**Background**

Toy shops ask us for a programmable dancing toy robot for children from six up: a friendly humanoid that travels, dances, talks, plays music and shows faces in light. Our company makes toys in large series. It has moulding, press, painting, printing, textile, electronics and packing departments and its own toolroom, and buys from the usual suppliers of motors, cells, metalware, castings and displays.

**Goals**

- Stand 400 mm tall.
- Travel over hard floors at 0.12 m/s or more. The legs swing in turn as in a walk, with the soles flat.
- Turn at the waist by 15° or more each way. Swing each arm forward to level, lift it sideways to 80° from hanging, and bend each elbow by 80°. Each of these joints reaches 50°/s.
- Hold any arm pose with the drives off.
- Take commands from a handset, a phone, speech, buttons on the chest and a touch on the head.
- Play for 1.7 hours on a charge, at 1.2 W on average.

**Constraints**

- 100,000 a year. It is a mid-priced toy, so cost counts in every part.
- With the arms down, at most 280 mm wide and 200 mm deep. At most 1.6 kg.
- The supply is 3.7 V and rechargeable, charged at 5 V through a micro-USB lead. No child may reach it without a tool.
- A child will push the robot along, switched on or off, and will force its joints. Neither may do damage. A straight arm gives way at no more than 2 N on the fingertips. A child will also lift the robot by one hand.
- It stays upright when it starts, stops or moves its arms.
- Indoor use, 5 to 35 °C, dust and crumbs but no water.
- EN 71, EN IEC 62115 and ASTM F963 apply.

The designer's answer:

**What the loads are**

At 1.6 kg the robot weighs 16 N. A child who lifts it by a hand puts all of that on one arm, so I take 20 N at the fingers.

A straight arm reaches 189 mm. Its pieces come to about 119 g without leads and grease, so I allow 125 g, centred 80 mm from the shoulder: 0.125 × 9.81 × 0.08 = 0.10 N m when level. I ask 0.15 N m of each shoulder axis. The forearm and hand, 60 g at 50 mm, need 0.03 N m at the elbow; I ask 0.06. The waist carries no weight moment, only friction and the swing of the arms, and 0.12 N m covers both.

**Rolling instead of balancing**

A true walk stands on one foot. The hip then holds 1.6 × 9.81 × 0.05 = 0.78 N m sideways, five times a shoulder's load, and each leg needs several drives. That loses on cost, mass and safety from falls. Stiff legs on wheels are cheap, but nothing strides.

I put wheels in the soles and let the legs hang free. Each foot has one motor, two tyred wheels under the heel and a plain wheel under the toe. Driven together, the feet glide; driven in turn, they step. Ribs under heel and toe stand 1.3 mm over the floor and catch a tilt. The robot's weight takes 0.35 mm of that. The heel rib lies 27.5 mm behind the axle, so it touches after about 2°.

**Keeping the soles flat without ankle motors**

Two parallel links in each leg, on levers of 12 and 16 mm, meet at a piece that turns in the knee. They keep the sole parallel to the pelvis. The links are glass-filled nylon, because they are only 3 mm thick and set the angle of the foot.

A rocker in the pelvis takes a steel pin from each thigh, so one leg goes back as the other comes forward. A sensor on it reports the stride. At its current limit a foot pushes with 0.125 / 0.017 = 7.4 N. Over the 133 mm from hip to ankle and the 13 mm lever of the pin, that is 75 N on each arm of the rocker.

A spring in each shin holds the knee on its stop: 14 N × 16 mm = 0.22 N m. It also presses the play of the links one way. One 6 mm steel pin carries both hips.

**Joints that hold, yet give way**

An all-spur train would leave a raised arm to motor friction or to holding current. I use a single-start worm in the waist and arms. Its lead angle is atan(1.57 / 18.8) = 4.8°, so it locks. A locked joint breaks when a child forces it, so the worm wheel grips its pinion through three sprung fingers that slip at 6.4 N mm. They are 2.9 mm wide. At 3.6 mm they would hold to 8 N mm, and an arm held out level would give way only at about 2.3 N.

| Axis | Ratio | Needed | Motor at stall | Clutch passes, driving |
|---|---|---|---|---|
| Waist, swing | 857:1 | 0.12, 0.15 N m | 0.83 N m | 0.153 N m |
| Lift | 857:1 | 0.15 N m | 0.34 N m | 0.153 N m |
| Elbow | 470:1 | 0.06 N m | 0.18 N m | 0.08 N m |

The bridges limit these motors to 0.6 A. That still leaves about 0.26, 0.25 and 0.13 N m, so the clutch slips first. The clutch figure for a shoulder is 6.4 × 30.6 × 0.78, the last factor being three spur stages at 92%. Forced from outside, the losses help the clutch: 0.25 to 0.27 N m, or about 1.4 N at the fingertips. The position sensors sit after the clutch and stay true when it slips.

At the output wheel 0.27 N m makes 26 N on a tooth. With 4.6 mm of face, module 0.6 and a form factor of about 0.3, that is 32 MPa, which acetal carries. The 4 mm square steel shaft sees 270 / (0.208 × 64) = 20 MPa.

The feet have spur gears only, 108:1, so a child can push the robot along.

**Stops for a forced elbow**

At the straight elbow, a lug on each end of the upper arm's barrel meets a rib in the forearm, 10 mm from the axis and 2° past straight. With 20 N on the fingers, each side takes 20 × 116 / 20 = 116 N. The contact is 1.1 × 3.75 mm, so 28 MPa, under the roughly 42 MPa at which ABS yields.

**Few gearboxes, used often**

Nine drives share four gearboxes. One serves the waist and both swings, one both lifts, one both elbows and one both feet. Two motor frames are enough: the 130 in trunk and feet, the N20 inside the arms. Each gearbox is two nylon halves with acetal gears, most of them on 2 × 20 mm steel pins. The halves part on the motor's axis, except in the feet, where the motor stands upright. The nylon is tough at 1.2 mm of wall, and acetal runs well on steel and in grease.

**Shells that are also the frame**

An inner chassis would add a second set of large parts. Blow-moulded skins would have no ribs or bosses to hold gearboxes. So the skin carries everything: injection-moulded ABS halves, 2 mm thick in most places, with ribs that cradle the drives. Head, chest, shoulders and pelvis part into front and rear; the other limbs part into outer and inner. Pivots, windows and notches open at the seams, so that two-plate moulds make them. Only the worms need a slide. Thread-forming screws of 2.6 and 2 mm close the halves. At 100,000 a year the moulds are worth their price. The shells of the left and right limbs are mirror images, each with its own cavity.

The visor and ear lenses are polycarbonate, to let the light through. The tyres are TPE.

**Power and leads**

A 0.6 Ah lithium polymer cell holds 2.2 Wh. At 1.2 W that is 1.85 hours, which leaves 8% for losses against 1.7. All motors at work take about 2.3 A and the logic 0.3 A, under the 3 A resettable fuse when cool; whether it still carries 2.6 A in a warm chest at 35 °C has to be worked out from its derating curve. All nine at their current limits would ask for 5.9 A, so the controller must stop a blocked joint.

Motors, sensors, switches, socket, speaker, cell, plain pins and screws are bought. Each drive has its own loom and plug. The looms run through the hollow waist post, the shoulder journals, the hips and the knees, and each opening passes its plug or lies in a seam.

**Building and opening it**

Gearboxes are filled first. The legs are stacked from the outer half inward and strung on the hip pin. The pelvis closes round them with the waist band. The waist's gearbox, the rear chest with backpack and boards, the arms and the head follow. The looms are plugged in while the arms lie beside the open chest, and the front closes last. Six screws in the back open the chest again. The backpack's screws lie inside it.

**Check against the brief**

- Height 400 mm: met, at the crown.
- Width 280 mm: met, about 246. Depth 200 mm: met, about 176 from backpack to toes.
- Mass 1.6 kg: 1.4 kg estimated; to be weighed.
- Travel 0.12 m/s: met by calculation, 1.5 turns a second on a 17 mm radius giving 0.16 when both feet glide. If one foot stands while the other rolls, the body makes only 0.08, a miss: the controller must keep the slower foot at 0.08 or more in a stride.
- Joint ranges: met, with waist ±20°, swing 100°, lift 90° from hanging and elbow 90°.
- 50°/s: met by calculation at 3.7 V. The slowest is the lift, 98 × (1 − 0.15 / 0.34) = 55°/s at full load. Below about 3.5 V that load is too much. The arm's own 0.10 N m allows 50°/s down to about 3.0 V, plus the bridge's loss, which has yet to be worked out.
- Holding a pose with the drives off: met: the worms lock, and the clutch holds 0.25 N m against the level arm's 0.10.
- Legs in turn, soles flat: met fore and aft, by rocker and links. At a full stride of 15° the forward foot hangs 3.6 mm higher than the other, so the robot leans sideways by about 2°; to be tested. Sideways that is missed: before release the ankle, 7 mm ahead of the hip, must move plumb under it. Shin and foot have to be redrawn for that, since the front of the shin would dip 7 × sin 15° = 1.8 mm deeper into the foot, and the foot's cheeks would cut into the shin's rear wall. At its current limit a foot can push a knee off its stop, since the spring holds only about 3.5 N there: the wheel motors' limit must drop from 0.83 A to under 0.4 A, or the spring must hold 7.4 N.
- Commands: to be tested. Microphone, two buttons and touch foil are there; the radio and the infrared receiver belong to the boards' circuits, which are not drawn.
- 1.7 hours at 1.2 W: to be tested; the margin is thin.
- 3.7 V supply, micro-USB charging, cell behind screws: met.
- Pushing along: the spur gears let it roll, but freedom from damage is missed. At 0.5 m/s the motors turn at 30,000 rpm and generate over 8 V, and whether the bridges bear that is to be tested. Switched on, they can also force current into the cell. Before release the main board needs a clamp on the motors' rail and a block towards the cell that loses hardly any voltage, both sized for the fastest push. How fast that is, and how much heat the clamp then takes, has yet to be worked out. The clamp must act only above what a push at 0.5 m/s generates, or it brakes the wheels, and the bridges must bear that voltage.
- Giving way at 2 N: not shown. A hanging arm gives way at about 1.4 N. When an arm held out level is pushed up, its weight adds 0.5 N: (0.27 + 0.10) / 0.189 = 1.96 N. Friction in the clutch will scatter and can take single arms over 2 N. That scatter has to be measured and the fingers made narrower than 2.9 mm to suit; a level arm needs only 0.10 of the 0.153 N m they pass. Damage from forcing is to be tested.
- Lifting by a hand: the elbow stop holds by calculation; the whole arm is to be tested.
- Staying upright, dust, temperature and the toy standards: to be tested.
- Cost: not costed.

The changes due before release are not in the model yet: it still has the ankle ahead of the hip, the 2.9 mm clutch fingers and the 0.83 A limit, and its main board lacks the clamp and the block.

Some weak spots remain. With an arm at its lowest, the hand can brush a thigh or knee in a full stride or waist turn. The controller must leave those poses out, and the clutch limits the force. Travel is timed, not measured, so distances drift. The slot for the elbow's gear shows when the arm is straight, open to crumbs, though at 4.9 mm too narrow for a finger; it has to be checked against EN 71 and covered if it fails.

design.py (build123d, millimetres) builds the pieces and their assembly, and ends with product, the parts list, where each made piece names the folder of its shop programs. Its other words: bodies: what moves as one, the first standing still; joins: how the copies of a body hold; joints: a tree, each at 0 in the pose drawn; stops: copies that meet at the end of a range; loops: pins that close a linkage; couples: gears, screws, belts and cables; rolls: how it runs on the floor; springs: their two ends; cables: drawn only; order: each copy with the way it comes from, and how far; show: about six seconds of the product at work; along: threaded on before the wire is fixed; yearly: how many are made in a year; spec: the ratings, loads, sizes and flows of such a product; drives: what moves each axis; tools: tool points with their payload. Part 1 of 4:

FILE: design.py
"""Programmable dancing toy robot, 400 mm tall. It faces +y; its right side is +x."""

import math
from collections import defaultdict, namedtuple
from functools import cache

from build123d import *


X, Y, Z = Vector(1, 0, 0), Vector(0, 1, 0), Vector(0, 0, 1)
CUT, KEEP = Mode.SUBTRACT, Mode.INTERSECT

# ---------------------------------------------------------------- general sizes
WALL = 2.0  # shells
RIB = 1.1  # at its top
DRAFT, CORE_DRAFT = 1.5, 0.55  # degrees, on the skin and in cored holes
PLAY = 0.15  # beside what is trapped in a moulding, and across what runs in one
LEAD_IN = 0.3  # the chamfer that guides a pin into its seat
STEP = 0.9  # height of the panels that stand out of the skin
FAR = 130  # longer than any piece is deep

# ---------------------------------------------------------------- skeleton
WAIST_Z = 222
SHOULDER = (81, 0, 302.5)  # where the swing and lift axes cross
SHOULDER_TILT = 9  # the swing axis rises outward
UPPER_ARM = 73
LEG_X, FOOT_X = 50, 53  # the seams of leg and foot
HIP = (0, 183)  # y, z
KNEE = (15, 124)
ANKLE = (7, 50)
POSE = {1: (-2, 10, 62), -1: (13, 16, 72)}


# ---------------------------------------------------------------- shapes that the pieces are built from
def tan(degrees):
    return math.tan(math.radians(degrees))


def polar(r, degrees, centre=(0, 0)):
    return centre[0] + r * math.cos(math.radians(degrees)), centre[1] + r * math.sin(math.radians(degrees))


def sideways(side, x=0):
    """Axes of a piece that is pulled along x: outlines are (y, z)."""
    return Y, Z, side * X, x * X


def endways(side, y=0):
    """Axes of a piece that is pulled along y: outlines are (x, z)."""
    return X, Z, side * Y, y * Y


def upright(side=1, z=0):
    """Axes of a piece that is pulled along z: outlines are (x, y)."""
    return X, Y, side * Z, z * Z


def point(axes, at, h):
    return axes[3] + axes[0] * at[0] + axes[1] * at[1] + axes[2] * h


def box(x, y, z):
    """A block between two values on each axis."""
    low = [min(pair) for pair in (x, y, z)]
    return Solid.make_box(*(abs(a - b) for a, b in (x, y, z)), Plane(low))


def rect(u0, u1, v0, v1, r=0.0):
    return [(u0, v0, r), (u1, v0, r), (u1, v1, r), (u0, v1, r)]


def mirrored(half):
    """An outline from its right half."""
    return half + [(-u, v, r) for u, v, r in half[::-1] if u]


def outline(axes, corners, h, inset=0.0):
    """A closed outline at height h through corners (u, v, radius), moved inward by inset."""
    flat = [Vector(u, v) for u, v, _ in corners]
    hand = math.copysign(1, sum(a.cross(b).Z for a, b in zip(flat, flat[1:] + flat[:1])))
    arcs = []
    for k, (corner, (_, _, r)) in enumerate(zip(flat, corners)):
        before, after = (corner - flat[k - 1]).normalized(), (flat[(k + 1) % len(flat)] - corner).normalized()
        turn = hand * math.atan2(before.cross(after).Z, before.dot(after))
        inward = Z.cross(before + after).normalized() * hand
        corner += inward * (inset / math.cos(turn / 2))
        r = r and max(r - math.copysign(1, turn) * inset, 0.25)
        leg = r * abs(math.tan(turn / 2))
        bulge = inward * math.copysign(r / math.cos(turn / 2) - r, turn)
        arcs.append([point(axes, tuple(p), h) for p in (corner - before * leg, corner + bulge, corner + after * leg)])
    edges = []
    for arc, following, (_, _, r) in zip(arcs, arcs[1:] + arcs[:1], corners):
        edges += [Edge.make_three_point_arc(*arc)] if r else []
        edges.append(Edge.make_line(arc[2], following[0]))
    return Wire(edges)


def pad(axes, corners, h0, h1, draft=0.0, inset=0.0):
    """The outline drawn from h0 to h1. It narrows on the way by draft; a negative draft widens it."""
    start = outline(axes, corners, h0, inset)
    if not draft:
        return Solid.extrude(Face(start), axes[2] * (h1 - h0))
    return Solid.make_loft([start, outline(axes, corners, h1, inset + abs(h1 - h0) * tan(draft))], ruled=True)


def terrace(axes, corners, levels, ruled=True):
    """A loft of one outline through levels (height, inset)."""
    return Solid.make_loft([outline(axes, corners, h, inset) for h, inset in levels], ruled)


def post(axes, at, d, h0, h1, draft=0.0):
    """A round post or hole, d across at h0. It narrows toward h1 by draft; a negative draft widens it."""
    plane = Plane(point(axes, at, h0), x_dir=axes[0], z_dir=axes[2] * (h1 - h0))
    if not draft:
        return Solid.make_cylinder(d / 2, abs(h1 - h0), plane)
    return Solid.make_cone(d / 2, d / 2 - abs(h1 - h0) * tan(draft), abs(h1 - h0), plane)


def bore(axes, at, d, mouth, end):
    """A cored hole, d across at its end, that widens toward its mouth."""
    return post(axes, at, d, end, mouth, -CORE_DRAFT)


def lead_in(axes, at, d, mouth, deep=LEAD_IN):
    """The chamfer at the mouth of a hole that runs on along the pull."""
    return post(axes, at, d + 2 * deep + 0.2, mouth - 0.1, mouth + deep + 0.1, 45)


def turned(axes, at, profile, inset=0.0, seam=0):
    """A revolve of corners (r, h, radius) about the pull through at. Its skin is moved inward by inset."""
    spoke = axes[0] * math.cos(math.radians(seam)) + axes[1] * math.sin(math.radians(seam))
    section, centre = (spoke, axes[2], spoke.cross(axes[2]), point(axes, at, 0)), point(axes, at, 0)
    corners = [(r or -inset, h, round_) for r, h, round_ in profile]
    return Solid.revolve(Face(outline(section, corners, 0, inset)), 360, Axis(centre, axes[2]))


def arc_slot(axes, centre, r, a0, a1, width, h0, h1):
    """A curved slot with round ends."""
    ends, half = [polar(r, a, centre) for a in (a0, a1)], width / 2
    arcs = [[polar(r + half, a, centre) for a in (a0, (a0 + a1) / 2, a1)], [polar(half, a1 + a, ends[1]) for a in (0, 90, 180)],
            [polar(r - half, a, centre) for a in (a1, (a0 + a1) / 2, a0)], [polar(half, a0 + a, ends[0]) for a in (180, 270, 360)]]
    rim = Wire([Edge.make_three_point_arc(*(point(axes, p, h0) for p in arc)) for arc in arcs])
    return Solid.extrude(Face(rim), axes[2] * (h1 - h0))


def even(rows, pitch):
    """Rows at even steps, on curves that pass through the given ones and never overshoot them."""
    steps = [math.hypot(b[0] - a[0], max(abs(v - u) for u, v in zip(a[1:], b[1:]))) for a, b in zip(rows, rows[1:])]
    rates = [[(v - u) / h for u, v in zip(a, b)] for a, b, h in zip(rows, rows[1:], steps)]
    slopes = [rates[0], *([2 * p * q / (p + q) if p * q > 0 else 0 for p, q in zip(a, b)] for a, b in zip(rates, rates[1:])), rates[-1]]
    out, count = [], max(round(sum(steps) / pitch), 5)
    for i in range(count + 1):
        s, k = i * sum(steps) / count, 0
        while k < len(steps) - 1 and s > steps[k]:
            s, k = s - steps[k], k + 1
        t, h = s / steps[k], steps[k]
        out.append([(1 + 2 * t) * (1 - t) ** 2 * a + t * (1 - t) ** 2 * h * p + t * t * (3 - 2 * t) * b + t * t * (t - 1) * h * q
                    for a, b, p, q in zip(rows[k], rows[k + 1], slopes[k], slopes[k + 1])])
    return out


def flank(axes, rows, inset, start, end, crown=0.0, crease=3.0, belly=0.5, rake=(0, 0), pitch=7, blunt=15):
    """One side of a sculpted link, lofted through rows (v, u0, u1, h0, h1, c0, c1) and moved inward by inset.

    At v the seam runs from u0 to u1; the side rises to h0 and h1 at two creases, which lie c0 and c1 in from the seam's ends.
    crown bulges the face between the creases, crease is their breadth and belly the share of the height at which the rims bend over.
    start and end (along, across, high) round the two ends off, up to an edge of blunt degrees, and rake tilts them.
    The body reaches a little below its seam, where the piece is cut off.
    """
    below = -2 - 0.2 * inset
    cages = [[Vector(u0, below), Vector(u0 + belly * h0 * tan(2 * DRAFT), belly * h0), Vector(u0 + c0, h0),
              Vector((u0 + c0 + u1 - c1) / 2, (h0 + h1) / 2 + 2 * crown),
              Vector(u1 - c1, h1), Vector(u1 - belly * h1 * tan(2 * DRAFT), belly * h1), Vector(u1, below)]
             for _, u0, u1, h0, h1, c0, c1 in rows]
    levels = []
    for k, cage in enumerate(cages):
        a, b = max(k - 1, 0), min(k + 1, len(rows) - 1)
        normals = [X, *((q - p).normalized().cross(Z) for p, q in zip(cage, cage[1:])), -X]
        moved = []
        for i, p in enumerate(cage):
            inward = (normals[i] + normals[i + 1]).normalized() if 0 < i < 6 else normals[i + i // 6]
            slope = (cages[b][i] - cages[a][i]).dot(inward) / (rows[b][0] - rows[a][0])
            moved.append(p + inward * (inset * math.hypot(1, slope) / inward.dot(normals[i])))
        levels.append((rows[k][0], moved))
    for way, radii in ((1, start), (-1, end)):
        (v, cage), *rest = levels[::way]
        along, across, high = (max(r - inset, 0.6) for r in radii)
        middle, half, top = (cage[0].X + cage[6].X) / 2, (cage[6].X - cage[0].X) / 2, cage[3].Y
        cap = [(v + way * (inset + along * (math.cos(math.radians(blunt)) - math.cos(a))),
                [Vector(middle + (p.X - middle) * (1 - across * (1 - math.sin(a)) / half),
                        min(p.Y, p.Y * (1 - high * (1 - math.sin(a)) / top))) for p in cage])
               for a in (math.radians(blunt + (90 - blunt) * k / 5) for k in range(6))]
        levels = (cap + rest)[::way]
    stations = even([[v, *(n for p in cage for n in (p.X, p.Y))] for v, cage in levels], pitch)
    sections = []
    for v, *numbers in stations:
        share = (v - rows[0][0]) / (rows[-1][0] - rows[0][0])
        lean, tilt = tan(1) * (1 - 2 * share), rake[0] + (rake[1] - rake[0]) * share  # lean is the draft of both ends
        a, b, c, d, e, f, g = (point(axes, (u, v + lean * h + tilt * u), h) for u, h in zip(numbers[::2], numbers[1::2]))
        reach = max(crease - 0.5 * inset, 0.6)
        c0, c1, e0, e1 = (p + (q - p).normalized() * min(reach, 0.6 * (q - p).length) for p, q in ((c, b), (c, d), (e, d), (e, f)))
        curves = [(a, b, c0), (c0, c, c1), (c1, d, e0), (e0, e, e1), (e1, f, g)]
        sections.append(Wire([*(Edge.make_bezier(*curve) for curve in curves), Edge.make_line(g, a)]))
    return Solid.make_loft(sections)


def centred(rows, side):
    """Rows for flank from rows (z, half width, front, rear, crease) of a link that is the same left and right."""
    return [(z, -w, w, *[front if side > 0 else rear] * 2, c, c) for z, w, front, rear, c in rows]


def beyond(axes, h=0.0):
    """All that lies below height h."""
    return pad(axes, rect(-500, 500, -500, 500), h, h - FAR)


def other_hand(piece):
    """The piece for the other side of the robot."""
    return piece.mirror(Plane.YZ)


def rib(axes, a, b, top, thick=RIB):
    """A rib from a to b, thick at height top, that runs on into the shell."""
    along = (Vector(b) - Vector(a)).normalized()
    aside = Z.cross(along) * (thick / 2)
    corners = [(p.X, p.Y, 0) for p in (Vector(a) - aside, Vector(b) - aside, Vector(b) + aside, Vector(a) + aside)]
    return pad(axes, corners, top, top + 55, -0.6)


def nest(axes, corners, depth, draft=1.0):
    """An opening or seat that has this outline at depth, and widens toward the seam."""
    return pad(axes, corners, depth, -25, -draft)


def diamond(side, at=(0, 0)):
    """A square that stands on its corner."""
    return [(*polar(side / math.sqrt(2), a, at), 0) for a in (0, 90, 180, 270)]


# ---------------------------------------------------------------- screws and their bosses
Screw = namedtuple("Screw", "name d length pilot well floor")
BIG = Screw("Shell screw", 2.6, 8, 2.05, 5.4, 1.8)  # thread-forming pan heads
SMALL = Screw("Small screw", 2.0, 6, 1.58, 4.3, 1.5)
BOSS_WALL, SPIGOT = 1.3, 1.2
# A joint between two half shells: its screws' places (u, v, meet), where meet is how far inside the threaded half the bosses meet.
Seam = namedtuple("Seam", "screw places")


def wells(axes, seam, more=0.0):
    """The wells in which the heads lie."""
    return [post(axes, (u, v), seam.screw.well + 2 * more, seam.screw.floor - meet - more, 70, -0.6) for u, v, meet in seam.places]


def thread_boss(axes, at, screw, top):
    """A boss from height top into the shell, with its pilot hole."""
    return post(axes, at, 2 * screw.d, top, top + 55, -0.6) - post(axes, at, screw.pilot, top - 0.1, top + 10.5 * screw.pilot, CORE_DRAFT)


def half_shell(axes, skin, room, seam=None, heads=False, kept=()):
    """Adds a half shell to the part in hand: the skin less its room, with the ribs that are kept and the bosses of its seam.
    On the side of the heads each boss has a well, and a socket that takes the other half's boss."""
    screw, places = seam or (None, ())
    if heads:
        tube = screw.well + 2 * BOSS_WALL
        bosses = [post(axes, (u, v), tube, -meet - SPIGOT, 70, -0.6) for u, v, meet in places]
    else:
        bosses = [thread_boss(axes, (u, v), screw, meet) for u, v, meet in places]
    add(skin - beyond(axes))
    add(room.cut(*bosses, *kept) if bosses or kept else room, mode=CUT)
    if heads:
        add([boss & beyond(axes) for boss in bosses])
        add(wells(axes, seam), mode=CUT)
        add([post(axes, (u, v), 2 * (screw.d + PLAY), -meet, -meet - 2) for u, v, meet in places], mode=CUT)
        add([post(axes, (u, v), screw.d + 2 * PLAY, -meet - 1, 3 - meet) for u, v, meet in places], mode=CUT)


# ================================================================ drives
# A gearbox lies on z = 0, where its halves part and its motor's axis runs. Its output is on the z axis.
Teeth = namedtuple("Teeth", "module count shift")
WORM_WHEEL, PINION, SPUR = Teeth(0.5, 28, 0), Teeth(0.5, 10, 0.3), Teeth(0.5, 30, -0.3)
LAST_PINION, OUTPUT = Teeth(0.6, 10, 0.3), Teeth(0.6, 34, -0.3)
AXLE_GEAR, ELBOW_WHEEL = Teeth(0.5, 40, -0.3), Teeth(0.5, 56, 0.3)
SENSOR_PINION = Teeth(0.6, 15, 0.3)  # a swing of 120 degrees turns it by 272
THINNED = 0.07  # off each gear tooth, for backlash
WORM_D, WORM_LONG, WORM_PITCH = 6, 7.5, math.pi * WORM_WHEEL.module  # lead angle 4.8 degrees: it locks itself
PIN_D, PIN_LONG, GEAR_BORE = 2, 20, 2.1
PIN_SEAT, PIP = PIN_LONG / 2 + 0.3, (3.9, 0.8)  # the seats take an ISO 2338 pin at +0.5; they end in pips of this diameter and floor
SHAFT, SHAFT_LONG, SHAFT_GRIP, SHAFT_CHAMFER = 4, 40, 0.08, 0.3  # square bar, its interference in the hubs, and its tumbled ends
SLEEVE_D = 7.6
BOX_IN, BOX_HALF, BOX_WALL = 7.7, 9.0, 1.2
SENSOR, SENSOR_LONG, SENSOR_THICK = 11, 12, 2.1  # a stock rotary position sensor (Murata SV01), and the D bore of its rotor
SENSOR_BORE, SENSOR_FLAT = 4, 1.5
SENSOR_LEGS = SENSOR_LONG - SENSOR / 2  # from its axis
SENSOR_TOP = SENSOR_THICK - BOX_IN
CLUTCH_CAM, CLUTCH_BORE = 6.4, 6.7  # across the corners of the pinion's hexagon; the wheel's bore
CLUTCH_FINGER = (2.8, 3.45, 4.35, 2.9)  # its pad, its inner and outer face from the axis, and its width, which sets the slip
CLUTCH_Z = (-7.5, -5.8, 0.1)  # the fingers' tips, the top of their pads, their root
CLUTCH_WHEEL_Z = (-1.6, 1.1)  # the back and the top of its teeth
CLUTCH_COLLAR = (7.8, 1.2)  # the pinion's collar keeps the wheel down, clear of the next pinion: its diameter and underside
OUTPUT_Z = (-2.8, -1.6, 1.8)  # underside, top of the web, top of the rim

# A stepped gear: its wheel, its pinion, and the heights of the wheel's back, the step and the pinion's end.
Gear = namedtuple("Gear", "name wheel pinion z")
CLUTCH = Gear("Clutch wheel", WORM_WHEEL, PINION, (-6.9, 1.6, 6.9))  # in two pieces; the pinion's hexagon ends below the wheel
MIDDLE = Gear("Middle gear", SPUR, PINION, (6.6, 4.6, 1.9))
MIDDLE_OVER = MIDDLE._replace(z=(2.0, 4.0, 6.7))  # the same gear, turned over
FOOT_STAGES = [MIDDLE_OVER._replace(z=tuple(z - 2.5 * k for z in MIDDLE_OVER.z)) for k in range(3)]  # each a step lower
LAST = Gear("Last gear", SPUR, LAST_PINION, (4.2, 2.2, -3.0))
AXLE_GEAR_Z, AXLE_HUB_Z = (4.2, 6.9), -5.3
MOTOR_WELL_Z, MOTOR_PINION_Z = (-17, -5.3), (-3.5, 1)  # a foot's motor stands in a well of the base: its mouth and its floor

# A motor: can, flats, length, front boss, shaft, tabs from the axis, and how far its face lies from the worm wheel's centre.
Motor = namedtuple("Motor", "name d flats long boss_d boss_h shaft_d shaft_long tabs setback")
M130 = Motor("Motor", 20.1, 15.1, 25, 6.1, 1.6, 2, 9, 6.6, 8)
N20 = Motor("Arm motor", 12, 10, 15, 4, 0.8, 1, 8.5, 3.4, 6)


def pitch_r(teeth):
    return teeth.module * teeth.count / 2


# A gearbox: the gears from the output back, each with its bearing from the one before; the motor's bearing from the last of them,
# and the way its shaft points (None: it stands along z, and has a pinion for a worm); the place of the sensor, and the way its legs point.
Gearbox = namedtuple("Gearbox", "name motor output train motor_bearing shaft_way sensor outline screws")
SENSOR_BEARING, LIFT_BEARING = 200, 16
BODY_BOX = Gearbox("Body gearbox", M130, OUTPUT, [(LAST, 0), (MIDDLE, -51), (CLUTCH, -127)], -90, 0,
                   (polar(pitch_r(OUTPUT) + pitch_r(SENSOR_PINION), SENSOR_BEARING), 90),
                   [(-20.9, -37.3, 1.5), (18, -37.3, 4), (29, -16, 8), (29, -1, 8), (16, 12.1, 8), (-11.5, 12.1, 5), (-20.9, 3.5, 4)],
                   [(-9.5, 9.2), (23.5, -20.5)])
LIFT_BOX = Gearbox("Lift gearbox", N20, OUTPUT, [(LAST, LIFT_BEARING), (MIDDLE, -46), (CLUTCH, 46)], -90, 180,
                   (polar(pitch_r(OUTPUT) + pitch_r(LAST_PINION), LIFT_BEARING), -90),
                   [(-12.1, -12.8, 9), (49, -12.8, 1.5), (49, 12.8, 1.5), (-12.1, 12.8, 9)], [(9.2, -9.9), (42, 5)])
ELBOW_BOX = Gearbox("Elbow gearbox", N20, AXLE_GEAR, [(MIDDLE_OVER, 15), (CLUTCH, -65)], 0, -90, ((0, 0), 0),
                    [(-12, -12, 0), (2, -12, 6), (15, -16.5, 6), (32.7, -16.5, 1.5), (32.7, 16.5, 1.5), (15, 16.5, 6), (2, 12, 6),
                     (-12, 12, 0)], [(16.8, 13.6), (26, -13.6)])
# The feet have spur gears only, 108:1, so that a child can push the robot along.
FOOT_BOX_TOP = 18.9
FOOT_BOX = Gearbox("Foot gearbox", M130, AXLE_GEAR, [(gear, 0) for gear in FOOT_STAGES], 0, None, None,
                   [(-11.8, -11.8, 9), (51.8, -11.8, 4.5), (51.8, 11.8, 5), (30, FOOT_BOX_TOP, 8), (-3, FOOT_BOX_TOP, 5), (-11.8, 7.5, 8)],
                   [(6, 16), (17.5, -9)])
FOOT_KEY = rect(29.2, 30.8, -10, -6.4)  # a slot for the sole's tab
BARREL_R = 17.5  # the elbow's barrel
IDLER_REACH = pitch_r(ELBOW_WHEEL) + pitch_r(AXLE_GEAR)


def gear_centres(gearbox):
    centres, at, wheel = [], (0, 0), gearbox.output
    for gear, bearing in gearbox.train:
        at, wheel = polar(pitch_r(wheel) + pitch_r(gear.pinion), bearing, at), gear.wheel
        centres.append(at)
    return centres


def gear_pins(gearbox):
    """The place of each pin, and the bottom and top of what turns on it."""
    pins = [(at, -BOX_IN if gear is LAST else min(gear.z), max(gear.z)) for (gear, _), at in zip(gearbox.train, gear_centres(gearbox))]
    if gearbox is BODY_BOX or gearbox is ELBOW_BOX:  # the sensor's pinion, or the idler
        pins.append((gearbox.sensor[0], -BOX_IN, OUTPUT_Z[2] if gearbox is BODY_BOX else AXLE_GEAR_Z[1]))
    return pins


def motor_place(gearbox):
    """The motor's face, z along its shaft. The flats of a lying 130 are on the floor, those of an N20 at the wall."""
    first = gear_centres(gearbox)[-1]
    if gearbox.shaft_way is None:
        return Pos(*polar(pitch_r(SPUR) + pitch_r(PINION), gearbox.motor_bearing, first), MOTOR_WELL_Z[1]) * Rot(0, 0, 90)
    worm, way = polar(pitch_r(WORM_WHEEL) + WORM_D / 2, gearbox.motor_bearing, first), Vector(polar(1, gearbox.shaft_way))
    return Plane(Vector(worm) - way * gearbox.motor.setback, x_dir=Z.cross(way), z_dir=way).location


def sensor_place(gearbox):
    """On the base's floor, x toward its legs."""
    at, turn = gearbox.sensor
    return Pos(*at, -BOX_IN) * Rot(0, 0, turn)


def toothed(teeth, z):
    """The face of an involute gear, 20 degrees, with a tooth on +x."""
    module, count, shift = teeth
    pitch = pitch_r(teeth)
    base, root = pitch * math.cos(math.radians(20)), pitch - module * (1.25 - shift)
    tip = pitch + module * (shift + (0.8 if count < 17 else 1))

    def half_angle(r):
        pressure = math.acos(min(base / r, 1))
        thick = module * (math.pi / 2 + 2 * shift * tan(20)) - THINNED
        return math.degrees(thick / (2 * pitch) + tan(20) - math.radians(20) - math.tan(pressure) + pressure)

    low = max(base, root)
    radii = [root, low + 0.4 * (tip - low), tip]
    edges = []
    for k in range(count):
        rising, falling, next_one = ([(*polar(r, 360 * (k + n) / count + hand * half_angle(r)), z) for r in radii]
                                     for n, hand in ((0, -1), (0, 1), (1, -1)))
        edges += [Edge.make_three_point_arc(*rising), Edge.make_line(rising[2], falling[2]), Edge.make_three_point_arc(*falling[::-1]),
                  Edge.make_line(falling[0], next_one[0])]
    return Face(Wire(edges))


def sensor_stub(axes, root, shoulder, d=4.8):
    """Adds a hub from the height root to its shoulder, and on it the stub with the flat that turns a sensor."""
    end = shoulder + SENSOR_THICK
    add(post(axes, (0, 0), d, root, shoulder, 1))
    stub = turned(axes, (0, 0), [(0, shoulder, 0), (SENSOR_BORE / 2 - 0.01, shoulder, 0), (SENSOR_BORE / 2 - 0.06, end - LEAD_IN, 0),
                                 (SENSOR_BORE / 2 - LEAD_IN, end, 0), (0, end, 0)], seam=180)
    add(stub - pad(axes, rect(SENSOR_FLAT, 3, -3, 3), shoulder - 0.5, end + 1, -0.8))


STUB_SHOULDER = -SENSOR_TOP - PLAY  # below the gearbox's seam


def stepped_gear(gear):
    """The wheel's back lies on z = 0."""
    step, end = (abs(z - gear.z[0]) for z in gear.z[1:])
    with BuildPart() as part:
        extrude(toothed(gear.wheel, 0), step, dir=Z)
        extrude(toothed(gear.pinion, step), end - step, dir=Z)
        if gear is LAST:  # in a lift's gearbox it turns the sensor, by 272 degrees
            sensor_stub(upright(), end, gear.z[0] + STUB_SHOULDER, 4.5)
            add([bore(upright(), (0, 0), GEAR_BORE, mouth, end) for mouth in (-1, gear.z[0] + BOX_IN)], mode=CUT)
        else:
            add(bore(upright(), (0, 0), GEAR_BORE, end + 1, 0), mode=CUT)
    return part.part


@cache
def make_middle_gear():
    return stepped_gear(MIDDLE)


@cache
def make_last_gear():
    return stepped_gear(LAST)


def sensor_gear(teeth, low, high):
    """A wheel that runs on a pin and turns a sensor."""
    with BuildPart() as gear:
        extrude(toothed(teeth, low), high - low, dir=Z)
        sensor_stub(upright(-1), -low, STUB_SHOULDER, 5.2)
        add(bore(upright(), (0, 0), GEAR_BORE, high + 1, -STUB_SHOULDER + 2), mode=CUT)
        add(post(upright(), (0, 0), GEAR_BORE, -STUB_SHOULDER + 2, -BOX_IN), mode=CUT)
    return gear.part


@cache
def make_sensor_pinion():
    return sensor_gear(SENSOR_PINION, OUTPUT_Z[1], OUTPUT_Z[2])


@cache
def make_idler_gear():
    return sensor_gear(AXLE_GEAR, *AXLE_GEAR_Z)


@cache
def make_motor_pinion():
    long = MOTOR_PINION_Z[1] - MOTOR_PINION_Z[0]
    with BuildPart() as pinion:  # the knurl of the motor's shaft bites into the bore
        extrude(toothed(PINION, 0), long, dir=Z)
        add([post(upright(), (0, 0), 0.97 * M130.shaft_d, 0, long), lead_in(upright(), (0, 0), 0.97 * M130.shaft_d, 0)], mode=CUT)
    return pinion.part


def worm_bore(motor):
    return motor.shaft_long - motor.setback + WORM_LONG / 2 + 0.2


def worm(motor):
    module = WORM_WHEEL.module
    root, tip = WORM_D / 2 - 1.25 * module, WORM_D / 2 + module
    with BuildSketch(Plane.XZ) as groove:
        Polygon(*[(r, hand * (WORM_PITCH / 4 + (r - WORM_D / 2) * tan(20)))
                  for r, hand in ((root, -1), (tip + 0.1, -1), (tip + 0.1, 1), (root, 1))], align=None)
    with BuildPart() as turn:
        sweep(groove.sketch, Edge.make_helix(WORM_PITCH, WORM_PITCH, WORM_D / 2), is_frenet=True)
    with BuildPart() as part:
        Cylinder(tip, WORM_LONG, rotation=(0, 0, 90), align=(Align.CENTER, Align.CENTER, Align.MIN))
        chamfer(part.edges().filter_by(GeomType.CIRCLE), tip - root + 0.1)
        for k in range(-1, 6):
            add(Pos(0, 0, k * WORM_PITCH) * turn.part, mode=CUT, clean=False)
        # The knurl of the motor's shaft bites into the bore.
        add(post(upright(), (0, 0), 0.97 * motor.shaft_d, -1, worm_bore(motor)), mode=CUT, clean=False)
    return part.part


@cache
def make_worm():
    return worm(M130)


@cache
def make_arm_worm():
    return worm(N20)


def clutch_windows():
    """The mould reaches through these to the upper faces of the pads."""
    _, inner, _, wide = CLUTCH_FINGER
    window = pad(upright(), rect(0, inner, -wide / 2 - 0.1, wide / 2 + 0.1), CLUTCH_Z[1], CLUTCH_WHEEL_Z[1] + 1, -CORE_DRAFT, 0.05)
    return [Rot(0, 0, a) * window for a in (0, 120, 240)]


@cache
def make_clutch_wheel():
    """Three fingers grip the pinion's hexagon. They give 0.4 at 33 MPa, and let it pass at 6.4 N mm.
    That takes 0.27 N m on a forced shoulder or waist, and 0.15 on an elbow; the sensors lie after it, and stay true."""
    (face, _, outer, wide), (tip, _, root), (back, top) = CLUTCH_FINGER, CLUTCH_Z, CLUTCH_WHEEL_Z
    with BuildPart() as wheel:
        extrude(toothed(WORM_WHEEL, back), top - back, dir=Z)
        add(post(upright(), (0, 0), 2 * pitch_r(WORM_WHEEL) - 3.6, root, back - 1), mode=CUT)
        add(post(upright(), (0, 0), CLUTCH_BORE, root, top + 1), mode=CUT)
        add([Rot(0, 0, a) * pad(upright(), rect(face - 0.06, outer, -wide / 2, wide / 2), root, tip, CORE_DRAFT) for a in (0, 120, 240)])
        add(clutch_windows(), mode=CUT)
    return wheel.part


@cache
def make_clutch_pinion():
    (end, step, top), (collar_d, collar), shoulder = CLUTCH.z, CLUTCH_COLLAR, CLUTCH_Z[1] + 0.4
    hexagon = [(*polar(CLUTCH_CAM / 2, 30 + 60 * k), 0) for k in range(6)]
    with BuildPart() as pinion:
        extrude(toothed(PINION, step), top - step, dir=Z)
        add(post(upright(), (0, 0), collar_d, step, collar))
        add(post(upright(), (0, 0), CLUTCH_BORE - PLAY, collar, shoulder, CORE_DRAFT))
        add(terrace(upright(), hexagon, [(shoulder, 0), (end + 0.3, 0), (end, 0.3)]))
        add([bore(upright(), (0, 0), GEAR_BORE, mouth, step) for mouth in (end - 1, top + 1)], mode=CUT)
    return pinion.part


def square_bore(low, high):
    """Cuts the seat of the square shaft. It grips about z = 0, is drafted from there, and has a lead-in at its upper end."""
    half, relief = (SHAFT - SHAFT_GRIP) / 2, tan(CORE_DRAFT)
    levels = [(low, relief * (low + 2.8)), (-2.8, 0)] if low < -2.8 else [(low, 0)]
    levels += [(2.8, 0), (high - 0.4, relief * (3.2 - high)), (high + 0.01, -0.3)]
    add(terrace(upright(), rect(-half, half, -half, half), levels), mode=CUT)


def sleeve():
    """Adds the journal that runs in both halves of a gearbox."""
    end = BOX_HALF - 0.1
    add(turned(upright(), (0, 0),
               [(0, -end, 0), (SLEEVE_D / 2 - 0.1, -end, 0), (SLEEVE_D / 2, 0, 0), (SLEEVE_D / 2 - 0.1, end, 0), (0, end, 0)]))


ELBOW_WHEEL_FACE = 3


def shaft_wheel(teeth, face):
    """A rim on a web, in one with its journal."""
    under, web, top = OUTPUT_Z
    with BuildPart() as wheel:
        extrude(toothed(teeth, under), face, dir=Z)
        add(post(upright(), (0, 0), 2 * pitch_r(teeth) - 5, web, top + 1, -1), mode=CUT)
        add(post(upright(), (0, 0), SLEEVE_D + 1.4, web, top, 1))
        sleeve()
        square_bore(-BOX_HALF, BOX_HALF - 0.1)
    return wheel.part


@cache
def make_output_wheel():
    return shaft_wheel(OUTPUT, OUTPUT_Z[2] - OUTPUT_Z[0])


@cache
def make_elbow_wheel():
    return shaft_wheel(ELBOW_WHEEL, ELBOW_WHEEL_FACE)


@cache
def make_axle_gear():
    with BuildPart() as gear:
        sleeve()
        extrude(toothed(AXLE_GEAR, AXLE_GEAR_Z[0]), AXLE_GEAR_Z[1] - AXLE_GEAR_Z[0], dir=Z)
        add(post(upright(), (0, 0), 8.8, AXLE_GEAR_Z[0], AXLE_HUB_Z, 0.6))
        square_bore(-BOX_HALF, BOX_HALF - 0.1)
    return gear.part


@cache
def make_square_shaft():
    with BuildPart() as shaft:
        Box(SHAFT, SHAFT, SHAFT_LONG)
        chamfer(shaft.edges().filter_by(Axis.Z, reverse=True), SHAFT_CHAMFER)
    return shaft.part


def gearbox_skin(gearbox, side, t):
    return pad(upright(side), gearbox.outline, -2, BOX_HALF - t * (BOX_HALF - BOX_IN) / BOX_WALL, 0.6, t - 0.07)


def motor_well(more, h0, h1, draft):
    """The shape of a foot's motor, grown by more, between two heights under the seam."""
    x, axes = motor_place(FOOT_BOX).position.X, upright(-1)
    half = M130.flats / 2 + more
    return post(axes, (x, 0), M130.d + 2 * more, h0, h1, draft) & pad(axes, rect(x - half, x + half, -15, 15), h0, h1, draft)


def gearbox_openings(gearbox, side):
    """For the tail of a lying motor. The elbow's idler reaches out into the barrel."""
    if gearbox is FOOT_BOX:
        return []
    axes, motor = upright(side), gearbox.motor
    tail = [(motor_place(gearbox) * Pos(x, 0, z - motor.long)).position
            for x, z in ((-motor.tabs - 0.8, 0), (motor.tabs + 0.8, 0), (motor.tabs + 0.8, -4), (-motor.tabs - 0.8, -4))]
    openings = [nest(axes, [(p.X, p.Y, 0) for p in tail], motor.boss_d / 2 + 0.05)]
    if gearbox is ELBOW_BOX:
        openings += [post(axes, (-IDLER_REACH, 0), 2 * BARREL_R + 0.7, 10, -3, -0.6), pad(axes, rect(-20, -7.3, -15, 15), 10, -3, -0.6)]
    return openings


def flat(place, *points):
    """Points of a frame in a gearbox, seen along z."""
    return [tuple((place * Pos(*at)).position)[:2] for at in points]


def motor_cradle(gearbox, side):
    """The rib that holds a lying motor's front boss, and one on each side of its tail, which keep the worm in mesh."""
    axes, motor, place = upright(side), gearbox.motor, motor_place(gearbox)
    outward = math.copysign(1, place.x_axis.direction.dot(Vector(polar(1, gearbox.motor_bearing))))
    front = flat(place, *((outward * x, 0, 0.2 + RIB / 2) for x in (-motor.boss_d / 2 - 1.2, 14)))
    beside = (motor.d if motor is M130 else motor.flats) / 2 + 0.06 + RIB / 2
    return [rib(axes, *front, 0.05) - place * post(upright(), (0, 0), motor.boss_d + 0.1, -1, 3),
            *(rib(axes, *flat(place, (x, 0, -motor.long - 1), (x, 0, 7 - motor.long)), 0.05) for x in (-beside, beside))]


def gearbox_half(gearbox, side):
    """The lid (side 1) or the base (side -1)."""
    axes, well = upright(side), gearbox is FOOT_BOX and side < 0
    seats = [(at, min((high if side > 0 else -low) + PLAY, BOX_IN)) for at, low, high in gear_pins(gearbox)]
    hub = {OUTPUT: OUTPUT_Z[::2], AXLE_GEAR: (AXLE_HUB_Z, AXLE_GEAR_Z[1])}[gearbox.output][side > 0] * side + PLAY
    kept = [post(axes, at, PIP[0], face, 12, -0.6) for at, face in seats if face < BOX_IN]
    if gearbox is not ELBOW_BOX:
        kept.append(post(axes, (0, 0), SLEEVE_D + 2.4, hub, 12, -0.6))
    if gearbox is not FOOT_BOX:
        kept += motor_cradle(gearbox, side)
    if well:
        kept.append(motor_well(BOX_WALL + 0.2, -MOTOR_WELL_Z[1] - BOX_WALL, 12, -0.6))
    elif side < 0:  # the sensor lies between two ribs
        kept += [rib(axes, *flat(sensor_place(gearbox), (-4.5, y), (0, y)), -SENSOR_TOP) for y in (SENSOR / 2 + 0.65, -SENSOR / 2 - 0.65)]
    with BuildPart() as half:
        half_shell(axes, gearbox_skin(gearbox, side, 0), gearbox_skin(gearbox, side, BOX_WALL), kept=kept)
        add([post(axes, at, PIP[0], BOX_HALF, PIN_SEAT + PIP[1], 3) for at, _ in seats])
        if side < 0:
            add([post(axes, at, PIP[0], face, 1, -0.6) for at, face in seats if face < 0])  # these bosses rise past the seam to their gears
            add([post(axes, at, 2 * SMALL.d - 0.1, -BOX_IN, BOX_IN + 0.5, -CORE_DRAFT) for at in gearbox.screws])
            add([post(axes, at, SMALL.pilot, -BOX_IN - 0.1, 1, CORE_DRAFT) for at in gearbox.screws], mode=CUT)
        else:
            add([post(axes, at, SMALL.d + 2 * PLAY, BOX_IN, 12) for at in gearbox.screws], mode=CUT)
            add([post(axes, at, 2 * SMALL.d + 0.15, BOX_IN, -1, -1.2) for at in gearbox.screws], mode=CUT)
        if well:
            add(motor_well(BOX_WALL + 0.2, BOX_HALF, -MOTOR_WELL_Z[0], 0.6))
            add(motor_well(0.02, -MOTOR_WELL_Z[1], 20, -CORE_DRAFT), mode=CUT)
            add(post(axes, flat(motor_place(gearbox), (0, 0))[0], M130.boss_d + 0.1, 0, 6), mode=CUT)
        add([bore(axes, at, PIN_D + 0.02, face - 0.1, PIN_SEAT) for at, face in seats], mode=CUT)
        add([lead_in(axes, at, PIN_D + 0.02 + 2 * (PIN_SEAT - face) * tan(CORE_DRAFT), face) for at, face in seats], mode=CUT)
        if gearbox is not ELBOW_BOX:
            add([post(axes, (0, 0), SLEEVE_D + 0.05, BOX_HALF + 0.1, 0, -0.6), lead_in(axes, (0, 0), SLEEVE_D + 0.2, hub)], mode=CUT)
        if gearbox is FOOT_BOX:
            add(pad(axes, FOOT_KEY, BOX_IN - 1, 12), mode=CUT)
        else:
            add(gearbox_openings(gearbox, side), mode=CUT)
        if side < 0 and gearbox.sensor:  # its lead is soldered on through this window, when the gearbox is shut
            add(sensor_place(gearbox) * pad(upright(), rect(SENSOR_LEGS + 0.1, SENSOR_LEGS + 2.6, -3.3, 3.3, 0.5), 0.01, -3), mode=CUT)
    return half.part


@cache
def make_body_gearbox_base():
    return gearbox_half(BODY_BOX, -1)


@cache
def make_body_gearbox_lid():
    return gearbox_half(BODY_BOX, 1)


@cache
def make_lift_gearbox_base():
    return gearbox_half(LIFT_BOX, -1)


@cache
def make_lift_gearbox_lid():
    return gearbox_half(LIFT_BOX, 1)


@cache
def make_elbow_gearbox_base():
    return gearbox_half(ELBOW_BOX, -1)


@cache
def make_elbow_gearbox_lid():
    return gearbox_half(ELBOW_BOX, 1)


@cache
def make_foot_gearbox_base():
    return gearbox_half(FOOT_BOX, -1)


@cache
def make_foot_gearbox_lid():
    return gearbox_half(FOOT_BOX, 1)


def motor_can(motor):
    with BuildPart() as can:
        with BuildSketch():
            Circle(motor.d / 2)
            Rectangle(*((motor.d, motor.flats) if motor is M130 else (motor.flats, motor.d)), mode=KEEP)
        extrude(amount=-motor.long)
        fillet(can.faces().sort_by(Axis.Z)[-1].edges(), 0.6)
        add(post(upright(), (0, 0), motor.boss_d, -motor.long - 1.2, motor.boss_h))
        add([box((x - 0.2, x + 0.2), (-0.8, 0.8), (-motor.long, -motor.long - 2.5)) for x in (-motor.tabs, motor.tabs)])
        add(post(upright(), (0, 0), motor.shaft_d + 0.04, -8, 3), mode=CUT)
    return can.part


@cache
def make_motor():
    return motor_can(M130)


@cache
def make_arm_motor():
    return motor_can(N20)


def rod(d, low, high, edge=0.2):
    with BuildPart() as part:
        add(post(upright(), (0, 0), d, low, high))
        chamfer(part.edges().filter_by(GeomType.CIRCLE), edge)
    return part.part


@cache
def make_motor_shaft():
    return rod(M130.shaft_d, -7.95, M130.shaft_long)


@cache
def make_arm_motor_shaft():
    return rod(N20.shaft_d, -7.95, N20.shaft_long, 0.1)


@cache
def make_gear_pin():
    return rod(PIN_D, 0, PIN_LONG)


@cache
def make_angle_sensor():
    half = SENSOR / 2
    with BuildPart() as body:
        add(pad(upright(), [(-half, -half, 1), (SENSOR_LEGS, -half, 2.5), (SENSOR_LEGS, half, 2.5), (-half, half, 1)], 0, SENSOR_THICK))
        Hole(2.85)
        add([box((SENSOR_LEGS - 0.5, SENSOR_LEGS + 1.8), (y - 0.4, y + 0.4), (0.1, 0.4)) for y in (-2.5, 0, 2.5)])  # its legs
    return body.part


@cache
def make_angle_sensor_rotor():
    with BuildPart() as rotor:
        with BuildSketch():
            Circle(2.8)
            add(Face(Wire.make_circle(SENSOR_BORE / 2)) - Face(outline(upright(), rect(SENSOR_FLAT, 3, -3, 3), 0)), mode=CUT)
        extrude(amount=SENSOR_THICK)
    return rotor.part


def pan_head_screw(screw):
    r, head = screw.d / 2, 0.95 * screw.d
    profile = [(0, -screw.length, 0), (0.2 * r, -screw.length, 0), (r, 1.6 * r - screw.length, 0), (r, 0, 0), (head, 0, 0),
               (head, 0.83 * screw.d, 0.4 * screw.d), (0, 0.83 * screw.d, 0)]
    with BuildPart() as part:
        add(turned(upright(), (0, 0), profile))
        with BuildSketch(Plane.XY.offset(0.4 * screw.d)):  # the cross recess
            Rectangle(screw.d, 0.22 * screw.d)
            Rectangle(0.22 * screw.d, screw.d)
        extrude(amount=screw.d, mode=CUT)
    return part.part


@cache
def make_shell_screw():
    return pan_head_screw(BIG)


@cache
def make_small_screw():
    return pan_head_screw(SMALL)


# ================================================================ legs
# A skin function gives one side of a link, moved inward by t: 0 is the outside, WALL the room within.
# The right leg is drawn, with its seam on x = 0; side 1 is the outer half.
# Rows are z, rear, front, the half widths at the rear and the front crease, and the creases' distances from rear and front.
SPLAY = tan(3)  # the legs lean outward; their seams stay upright
THIGH_ROWS = [(132, -4.5, 46, 20.5, 20.5, 5, 5), (146, -10, 43, 20.5, 20.5, 6, 6), (160, -15.5, 35.5, 20.4, 20.4, 6, 6),
              (175, -18.5, 25, 20.2, 20.2, 6, 6)]
SHIN_ROWS = [(49.5, -24.6, 46.8, 29, 26.4, 13, 11), (70, -26, 43.5, 29, 24.5, 13, 9), (85, -23, 42.5, 26.5, 23, 13, 8),
             (104, -12, 44, 23, 22, 11, 7), (120, -4, 46.5, 22, 22, 7, 6)]
SHIN_WALL = 2.4
HIP_R, HIP_FACE = 20, 24.3  # the thigh's barrel, and its inner end
TONGUE = 14  # half the width of the thigh in the knee
KNEE_HUB_R, KNEE_HUB = 13, 28
ANKLE_HUB_R, ANKLE_HUB = 17, 39.5
RING_R, RING_DEEP = (12.5, 16), 0.9
THIGH_PLATE = [(-12, 184, 8), (11, 195, 9), (36, 148, 4), (26, 146.5, 2), (22, 149, 3), (17, 146, 2), (5, 147, 4)]
PLATE_SCREW, PLATE_PEG, PLATE_SEAT = (18, 156), (1, 176), 19.9
HIP_SWING, KNEE_SWING, ANKLE_SWING = 15, 20, 15
# Two parallel links keep the sole level: one behind the thigh, one before the shin. They meet at the knee piece
BEHIND, BEFORE = -12, 16
LINK_X, LINK_THICK, LINK_WIDE, LINK_EYE, PEG_D = 8.7, 3, 5, 7, 4
ROCKER_PEG = 13  # before the hip's axis
# Steel carries the hips: one pin through both thighs and the pelvis, a rod beside it for both links, and a pin in each thigh for the rocker
HIP_END = 16  # the thigh's outer face
HIP_PIN_D, HIP_PIN_LONG, HIP_PIN_HEAD = 6, 134.5, (10, 1.8)
CLIP_D, CLIP_GROOVE, CLIP_THICK = 11, 5, 0.7  # DIN 6799 5
LINK_ROD_LONG, ROCKER_PIN_LONG, ROCKER_PIN_END = 80, 50, 11  # ISO 2338; the rocker's pin ends so far beyond the leg's seam
LEG_PIN_D, ANKLE_PIN_LONG, SHORT_PIN_LONG = 3, 60, 32  # ISO 2338
# A spring in each shin pulls on the link's pin in the foot with 14 N, or 0.22 N m. That holds the knee on its stop against 3.5 N at each foot,
# and keeps both links, the rocker and the stop pressed one way, so that their play is not felt
Spring = namedtuple("Spring", "wire outer coils free")
KNEE_SPRING, SPRING_ANCHOR, SPRING_X = Spring(0.8, 7, 25, 31.5), (19, 98), -1.5
LEAD_WAY = (7.5, 4.2, 5.4)  # above the hip's axis, high and wide: it passes the plug of the foot's lead
KNEE_STOP, ANKLE_STOP = (22, -22), (12, 180)  # pegs in the shin: radius and bearing
THIGH_SEAM = Seam(BIG, [(9, 167, 2), (28, 152.5, 2)])  # under the plate
SHIN_SEAM = Seam(BIG, [(*KNEE, 15), (-3, 75, 12)])  # the boss at the knee is its pivot


def splayed(rows, side):
    return [(z, u0, u1, *(h + side * SPLAY * (KNEE[1] - 8 - z) for h in (h0, h1)), c0, c1) for z, u0, u1, h0, h1, c0, c1 in rows]


def drum(r, h, edge, draft=DRAFT):
    """The profile of a drafted barrel with a round edge."""
    return [(0, -6, 0), (r + 6 * tan(draft), -6, 0), (r - h * tan(draft), h, edge), (0, h, 0)]

def hub(r, h, slope, deep):
    """The profile of a barrel whose end is bevelled to r."""
    return [(0, -6, 0), (r + slope + 0.6, -6, 0), (r + slope, h - deep, 2.5), (r, h, 2.5), (0, h, 0)]


def ring_groove(axes, at, radii, face, deep):
    return turned(axes, at, [(radii[0], face - deep, 0), (radii[1], face - deep, 0), (radii[1], face + 3, 0), (radii[0], face + 3, 0)])


@cache
def thigh_skin(side, t):
    axes = sideways(side)
    tongue = [(KNEE[0] - 9, 140, 0), (KNEE[0] - 9, KNEE[1] - 9, 8), (KNEE[0] + 22, KNEE[1] - 15.5, 3), (KNEE[0] + 28, KNEE[1] - 1, 25),
              (KNEE[0] + 25, 140, 0)]
    with BuildPart() as skin:
        add(flank(axes, splayed(THIGH_ROWS, side), t, (2, 2, 2), (2.5, 2.5, 1.2), crown=0.4, crease=2.5, belly=0.55,
                  rake=(0, 0.27), pitch=4))
        barrel = turned(axes, HIP, drum(HIP_R, 9.5 if side > 0 else HIP_FACE, 2.5), t, seam=-70)
        if side < 0 and not t:  # its inner end steps down in front, and has a notch behind
            front = pad(axes, rect(-9, 25, HIP[1] - 8, HIP[1] + 25), 12, 30, -1)
            notch = pad(axes, rect(-25, -15, HIP[1] - 4, HIP[1] + 4), HIP_FACE - 4, 30, -1)
            barrel -= Compound([front, notch]) - post(axes, HIP, 2 * (HIP_R - 0.7), 0, 31, DRAFT)
        add(barrel)
        if side > 0:
            add(turned(axes, HIP, hub(14.5, HIP_END, 3, 4), t, seam=-70))
        add(pad(axes, tongue, -4, TONGUE - t, 1, t))
    return skin.part


def thigh_openings(side):
    """The knee piece and the links leave the thigh here."""
    return [nest(sideways(side), [(-10, 139, 0), (-10, 100, 0), (44, 100, 0), (44, 114, 0), (36, 114, 0), (34, 117, 0), (34, 139, 0)],
                 TONGUE - WALL - 0.1)]


def aside(at, by):
    return at[0] + by, at[1]


def thigh_half(side):
    axes, face, peg = sideways(side), HIP_END if side > 0 else HIP_FACE, aside(HIP, ROCKER_PEG)
    kept = [post(axes, HIP, HIP_PIN_D + 3, face - 9, 30, -0.6), post(axes, peg, PEG_D + 2.8, 1 if side > 0 else face - 9, 30, -0.6)]
    if side > 0:
        kept += [post(axes, PLATE_SCREW, 2 * SMALL.d, 12.5, 30, -0.6), post(axes, PLATE_PEG, 5.2, 11, 30, -0.6)]
    with BuildPart() as half:
        half_shell(axes, thigh_skin(side, 0), thigh_skin(side, WALL), THIGH_SEAM, side > 0, kept)
        add(thigh_openings(side), mode=CUT)
        add(post(axes, KNEE, 8.3 if side > 0 else 8.85, TONGUE - 3, TONGUE + 1), mode=CUT)
        add(arc_slot(axes, KNEE, KNEE_STOP[0], KNEE_STOP[1], KNEE_STOP[1] + KNEE_SWING, PEG_D + 0.1, TONGUE - 3, TONGUE + 1), mode=CUT)
        add([bore(axes, HIP, HIP_PIN_D + 0.12, 0, face + 0.1), lead_in(axes, HIP, HIP_PIN_D + 0.3, face - 9)], mode=CUT)
        if side > 0:
            add(plate_holes(), mode=CUT)
            add([post(axes, peg, PEG_D - 0.06, 0, ROCKER_PIN_END), lead_in(axes, peg, PEG_D - 0.06, 1)], mode=CUT)  # a straight core pin
        else:
            add(bore(axes, peg, PEG_D + 0.02, 0, face + 0.1), mode=CUT)
            add(nest(axes, [(-3.5, 138, 0), (0, 138, 0), (-2, 147, 0), (-5.8, 147, 0)], LINK_X + LINK_THICK + 0.2), mode=CUT)  # room for the link
            # the links' rod, which is also the hip's stop
            add(arc_slot(axes, HIP, -BEHIND, 180 - HIP_SWING, 180 + HIP_SWING, PEG_D + 0.2, 20, 30), mode=CUT)
            add(arc_slot(axes, HIP, LEAD_WAY[0] + 0.3, 90 - HIP_SWING, 90 + HIP_SWING, LEAD_WAY[1], 20, 30), mode=CUT)
    return half.part


def plate_holes():
    axes = sideways(1)
    return [bore(axes, PLATE_SCREW, SMALL.pilot - 0.1, 30, 13.7), bore(axes, PLATE_PEG, 2.5, 30, 12.4),
            bore(axes, PLATE_SCREW, 6.8, 30, PLATE_SEAT - 1.2)]


@cache
def make_right_thigh_outer():
    return thigh_half(1)


@cache
def make_right_thigh_inner():
    return thigh_half(-1)


def make_left_thigh_outer():
    return other_hand(make_right_thigh_outer())


def make_left_thigh_inner():
    return other_hand(make_right_thigh_inner())


PLATE_AXES = (Y, Z - X * SPLAY, X, X * SPLAY * KNEE[1])  # it leans with the thigh
PLATE_RIM, PLATE_TOP = 21.5, 25.6


def thigh_plate_skin(t):
    return terrace(PLATE_AXES, THIGH_PLATE, [(PLATE_RIM - 5 - t, t - 0.2), (PLATE_TOP - 2 - 0.4 * t, t), (PLATE_TOP - t, 2 + 0.4 * t)])


def plate_well(more=0.0):
    return post(sideways(1), PLATE_SCREW, SMALL.well + 2 * more, PLATE_SEAT + 0.3 - more, 30, -1)


@cache
def make_right_thigh_plate():
    axes = sideways(1)
    with BuildPart() as plate:
        add(thigh_plate_skin(0) - beyond(PLATE_AXES, PLATE_RIM))
        add(thigh_plate_skin(1.4), mode=CUT)
        add(post(axes, PLATE_SCREW, 6.5, PLATE_SEAT - 1.2, 23, -0.6))
        add(post(axes, PLATE_PEG, 2.4, 14.5, 22, -0.6))
        add(plate_well(), mode=CUT)
        add(post(axes, PLATE_SCREW, SMALL.d + 2 * PLAY, 15, 25), mode=CUT)
    return plate.part


def make_left_thigh_plate():
    return other_hand(make_right_thigh_plate())


def foot_side(side, h):
    """A height above the foot's seam, as one above the leg's."""
    return h + side * (FOOT_X - LEG_X)


LACE = (51, 57)  # the roll over the instep
LACE_R, LACE_HALF = 7, 11.5
TOWER, CHEEK_R = 21, 17.5  # half the width of the foot in the shin, and the radius of its cheeks


HEM_Z, HEM_STEP = 54, 0.7  # below it the shin steps in


def shin_form(side, t):
    return flank(sideways(side), splayed(SHIN_ROWS, side), t, (2.5, 1.5, 1.5), (1.2, 1, 1), crown=0.3, crease=2.5, belly=0.45,
                 rake=(0.04, 0), pitch=5)


@cache
def shin_skin(side, t):
    axes = sideways(side)
    bracket = [(8 + 2 * t, 122, 0), (-7.5, 122, 1), (-8, 113, 5), (-4, 102, 0), (8 + 2 * t, 102, 0)]
    back, front, low, high = 40 - 1.6 * t, LACE[0] + LACE_R, LACE[1] - LACE_R, LACE[1] + LACE_R
    lace = [(back, LACE[1] + 1, 0), (back + 2, low, 2.5), (front, low, 6), (front, high, 6), (back, high, 0)]
    with BuildPart() as skin:
        add(shin_form(side, t))
        if not t:
            add(pad(axes, [(-40, 40, 0), (60, 40, 0), (60, HEM_Z + 3, 0), (-40, HEM_Z - 1, 0)], -5, 40, -1) - shin_form(side, HEM_STEP), mode=CUT)
        add(pad(axes, bracket, -4, 20.3 - t, 1, t))
        add(pad(axes, lace, -4, foot_side(side, LACE_HALF) - t, 1, t))
        add(turned(axes, KNEE, hub(KNEE_HUB_R - 2, KNEE_HUB, 2, 3), t, seam=-90))
        add(turned(axes, ANKLE, hub(ANKLE_HUB_R + 0.5, foot_side(side, ANKLE_HUB), 2.8, 8), t, seam=90))
    return skin.part


def shin_openings(side):
    axes = sideways(side)
    thigh = [(-2, 131.4, 0), (16.4, 131.4, 0), (45, 121, 0), (45, 150, 0), (-2, 150, 0)]
    return [nest(axes, rect(-4.6, 42.2, 116.5, 150), TONGUE + 0.6), nest(axes, thigh, 22.4),
            nest(axes, rect(ANKLE[0] - 22, ANKLE[0] + 22.5, 20, 54), foot_side(side, TOWER + 1.4))]


def shin_half(side):
    axes, cheek = sideways(side), foot_side(side, TOWER + 0.3)
    knee_peg, ankle_peg = polar(*KNEE_STOP, KNEE), polar(*ANKLE_STOP, ANKLE)
    anchor = post(axes, SPRING_ANCHOR, LEG_PIN_D + 2.6, 5.6, 30, -0.6).cut(  # for the spring's pin
        bore(axes, SPRING_ANCHOR, LEG_PIN_D + 0.02, 0, SHORT_PIN_LONG / 2 + 0.3), bore(axes, SPRING_ANCHOR, LEG_PIN_D - 0.8, 0, 20),
        lead_in(axes, SPRING_ANCHOR, LEG_PIN_D + 0.2, 5.6))
    with BuildPart() as half:
        half_shell(axes, shin_skin(side, 0), shin_skin(side, SHIN_WALL), SHIN_SEAM._replace(places=SHIN_SEAM.places[1:]), side < 0, [anchor])
        add(shin_openings(side), mode=CUT)
        if side < 0:  # the knee's pivot is a screw's boss
            add(post(axes, KNEE, BIG.well + 2 * BOSS_WALL, -SHIN_SEAM.places[0][2] - SPIGOT, KNEE_HUB - 1, -0.6))
            add(wells(axes, SHIN_SEAM)[0], mode=CUT)
            add(post(axes, KNEE, 2 * (BIG.d + PLAY), -SHIN_SEAM.places[0][2], -20), mode=CUT)
            add(post(axes, KNEE, BIG.d + 2 * PLAY, -20, 0), mode=CUT)
        else:
            add(thread_boss(axes, KNEE, BIG, SHIN_SEAM.places[0][2]) & beyond(axes, KNEE_HUB - 1))
        add(post(axes, knee_peg, PEG_D - 0.1, TONGUE - WALL + 0.2, 21, -0.6))
        add(post(axes, ankle_peg, PEG_D - 0.1, cheek - 2.2, foot_side(side, ANKLE_HUB - 1.5), -0.6))
        add(post(axes, ANKLE, LEG_PIN_D + 2.6, cheek, foot_side(side, ANKLE_HUB - 1), -0.6))
        add(bore(axes, ANKLE, LEG_PIN_D + 0.02, 0, foot_side(side, ANKLE_PIN_LONG / 2 + 0.15)), mode=CUT)
        add(bore(axes, ANKLE, LEG_PIN_D - 0.8, 0, foot_side(side, ANKLE_HUB - SHIN_WALL)), mode=CUT)
        add(ring_groove(axes, ANKLE, RING_R, foot_side(side, ANKLE_HUB), RING_DEEP), mode=CUT)
        add(ring_groove(axes, KNEE, (6.8, 8.6), KNEE_HUB, 0.7), mode=CUT)
        face, r = foot_side(side, ANKLE_HUB), RING_R[0] - 0.5
        add(turned(axes, ANKLE, [(0, face - 0.3, 0), (r, face - 0.3, 0), (r, face + 0.05, 0), (r / 2, face + 0.7, 30), (0, face + 0.7, 0)]))  # a low dome
        if side > 0:
            add([post(axes, at, d, h, 40) for at, d, h in (((-4, 75), 5.5, 30.4), ((-2.5, 82.5), 4, 28.6))], mode=CUT)  # two dimples
    return half.part


@cache
def make_right_shin_outer():
    return shin_half(1)


@cache
def make_right_shin_inner():
    return shin_half(-1)


def make_left_shin_outer():
    return other_hand(make_right_shin_outer())


def make_left_shin_inner():
    return other_hand(make_right_shin_inner())


@cache
def make_ankle_ring():
    with BuildPart() as ring:
        with BuildSketch():
            Circle(RING_R[1] - PLAY)  # solvent-glued in its groove
            Circle(RING_R[0] + 0.4, mode=CUT)
        extrude(amount=RING_DEEP + 0.4)
    return ring.part


@cache
def make_knee_piece():
    """Three eyes on a web, and the black shield that closes the back of the knee. It turns about x."""
    half, centre = LINK_X - 0.2, (0, 0)
    shield = [(-14.6, 10, 0), (-18.8, 0, 14), (-15.8, -7.5, 0), (-14.2, -6.9, 0), (-17, 0, 12.4), (-13.1, 9.3, 0)]
    web = [(-14, 9.3, 0), (-17.3, 0, 0), (-15, -6.9, 0), (0, -5, 0), (BEFORE, -2.6, 0), (BEFORE, 2.6, 0), (0, 5, 0)]
    with BuildPart() as piece:
        for side in (1, -1):
            axes = sideways(side)
            add(pad(axes, web, 0, 1))
            add(pad(axes, shield, 0, half, 0.6))
            add([post(axes, at, d, 0, half, 0.6) for at, d in ((centre, 11.6), ((BEHIND, 0), LINK_EYE), ((BEFORE, 0), LINK_EYE))])
            add(pad(axes, rect(-17, BEHIND, -1.5, 1.5), 0, half, 0.6))
        add([bore(sideways(side), at, d, 10, 0) for side in (1, -1)
             for at, d in ((centre, 8.5), ((BEHIND, 0), PEG_D + 0.02), ((BEFORE, 0), PEG_D + 0.02))], mode=CUT)
    return piece.part


def link_bar(long):
    """Adds a flat link that hangs from the origin, 0 to LINK_THICK in x."""
    with BuildSketch(Plane.YZ) as bar:
        with Locations((0, -long / 2)):
            Rectangle(LINK_WIDE, long)
        with Locations((0, 0), (0, -long)):
            Circle(LINK_EYE / 2)
    extrude(bar.sketch, LINK_THICK)


LINK_HUB = HIP_FACE - WALL - LINK_X - LINK_THICK - 0.3  # the thigh link's hub reaches to the thigh's inner wall


@cache
def make_thigh_link():
    long, rod_end = math.dist(HIP, KNEE), LINK_ROD_LONG / 2 + 0.3 - LEG_X + LINK_X + LINK_THICK
    with BuildPart() as link:
        link_bar(long)
        add(post(sideways(-1), (0, 0), LINK_EYE, 0, LINK_HUB, 0.55))
        add([bore(sideways(1), (0, 0), PEG_D + 0.08, -LINK_HUB - 1, rod_end), lead_in(sideways(1), (0, 0), PEG_D + 0.3, -LINK_HUB, 0.5)], mode=CUT)
        add(post(sideways(1), (0, -long), PEG_D + 0.06, LINK_THICK, LINK_THICK + 10, 0.55))  # into the knee piece
    return link.part


@cache
def make_shin_link():
    long = math.dist(KNEE, ANKLE)
    with BuildPart() as link:
        link_bar(long)
        add(post(sideways(-1), (0, 0), PEG_D + 0.06, 0, 10, 0.55))
        add(post(sideways(-1), (0, -long), LINK_EYE - 0.6, 0, 6, 0.6))
        add([bore(sideways(1), (0, -long), LEG_PIN_D + 0.08, -7, LINK_THICK), lead_in(sideways(-1), (0, -long), LEG_PIN_D + 0.08, -LINK_THICK)],
            mode=CUT)
    return link.part


SPRING_LONG = math.dist(aside(ANKLE, BEFORE), SPRING_ANCHOR) + LEG_PIN_D  # its hooks go round both pins


@cache
def make_knee_spring():
    with BuildPart() as spring:
        with BuildSketch():
            Circle(KNEE_SPRING.outer / 2)
            Circle(KNEE_SPRING.outer / 2 - KNEE_SPRING.wire, mode=CUT)
        extrude(amount=SPRING_LONG)
    return spring.part


HIP_PIN_X = LEG_X + HIP_END + 0.1  # where its head and its clip bear
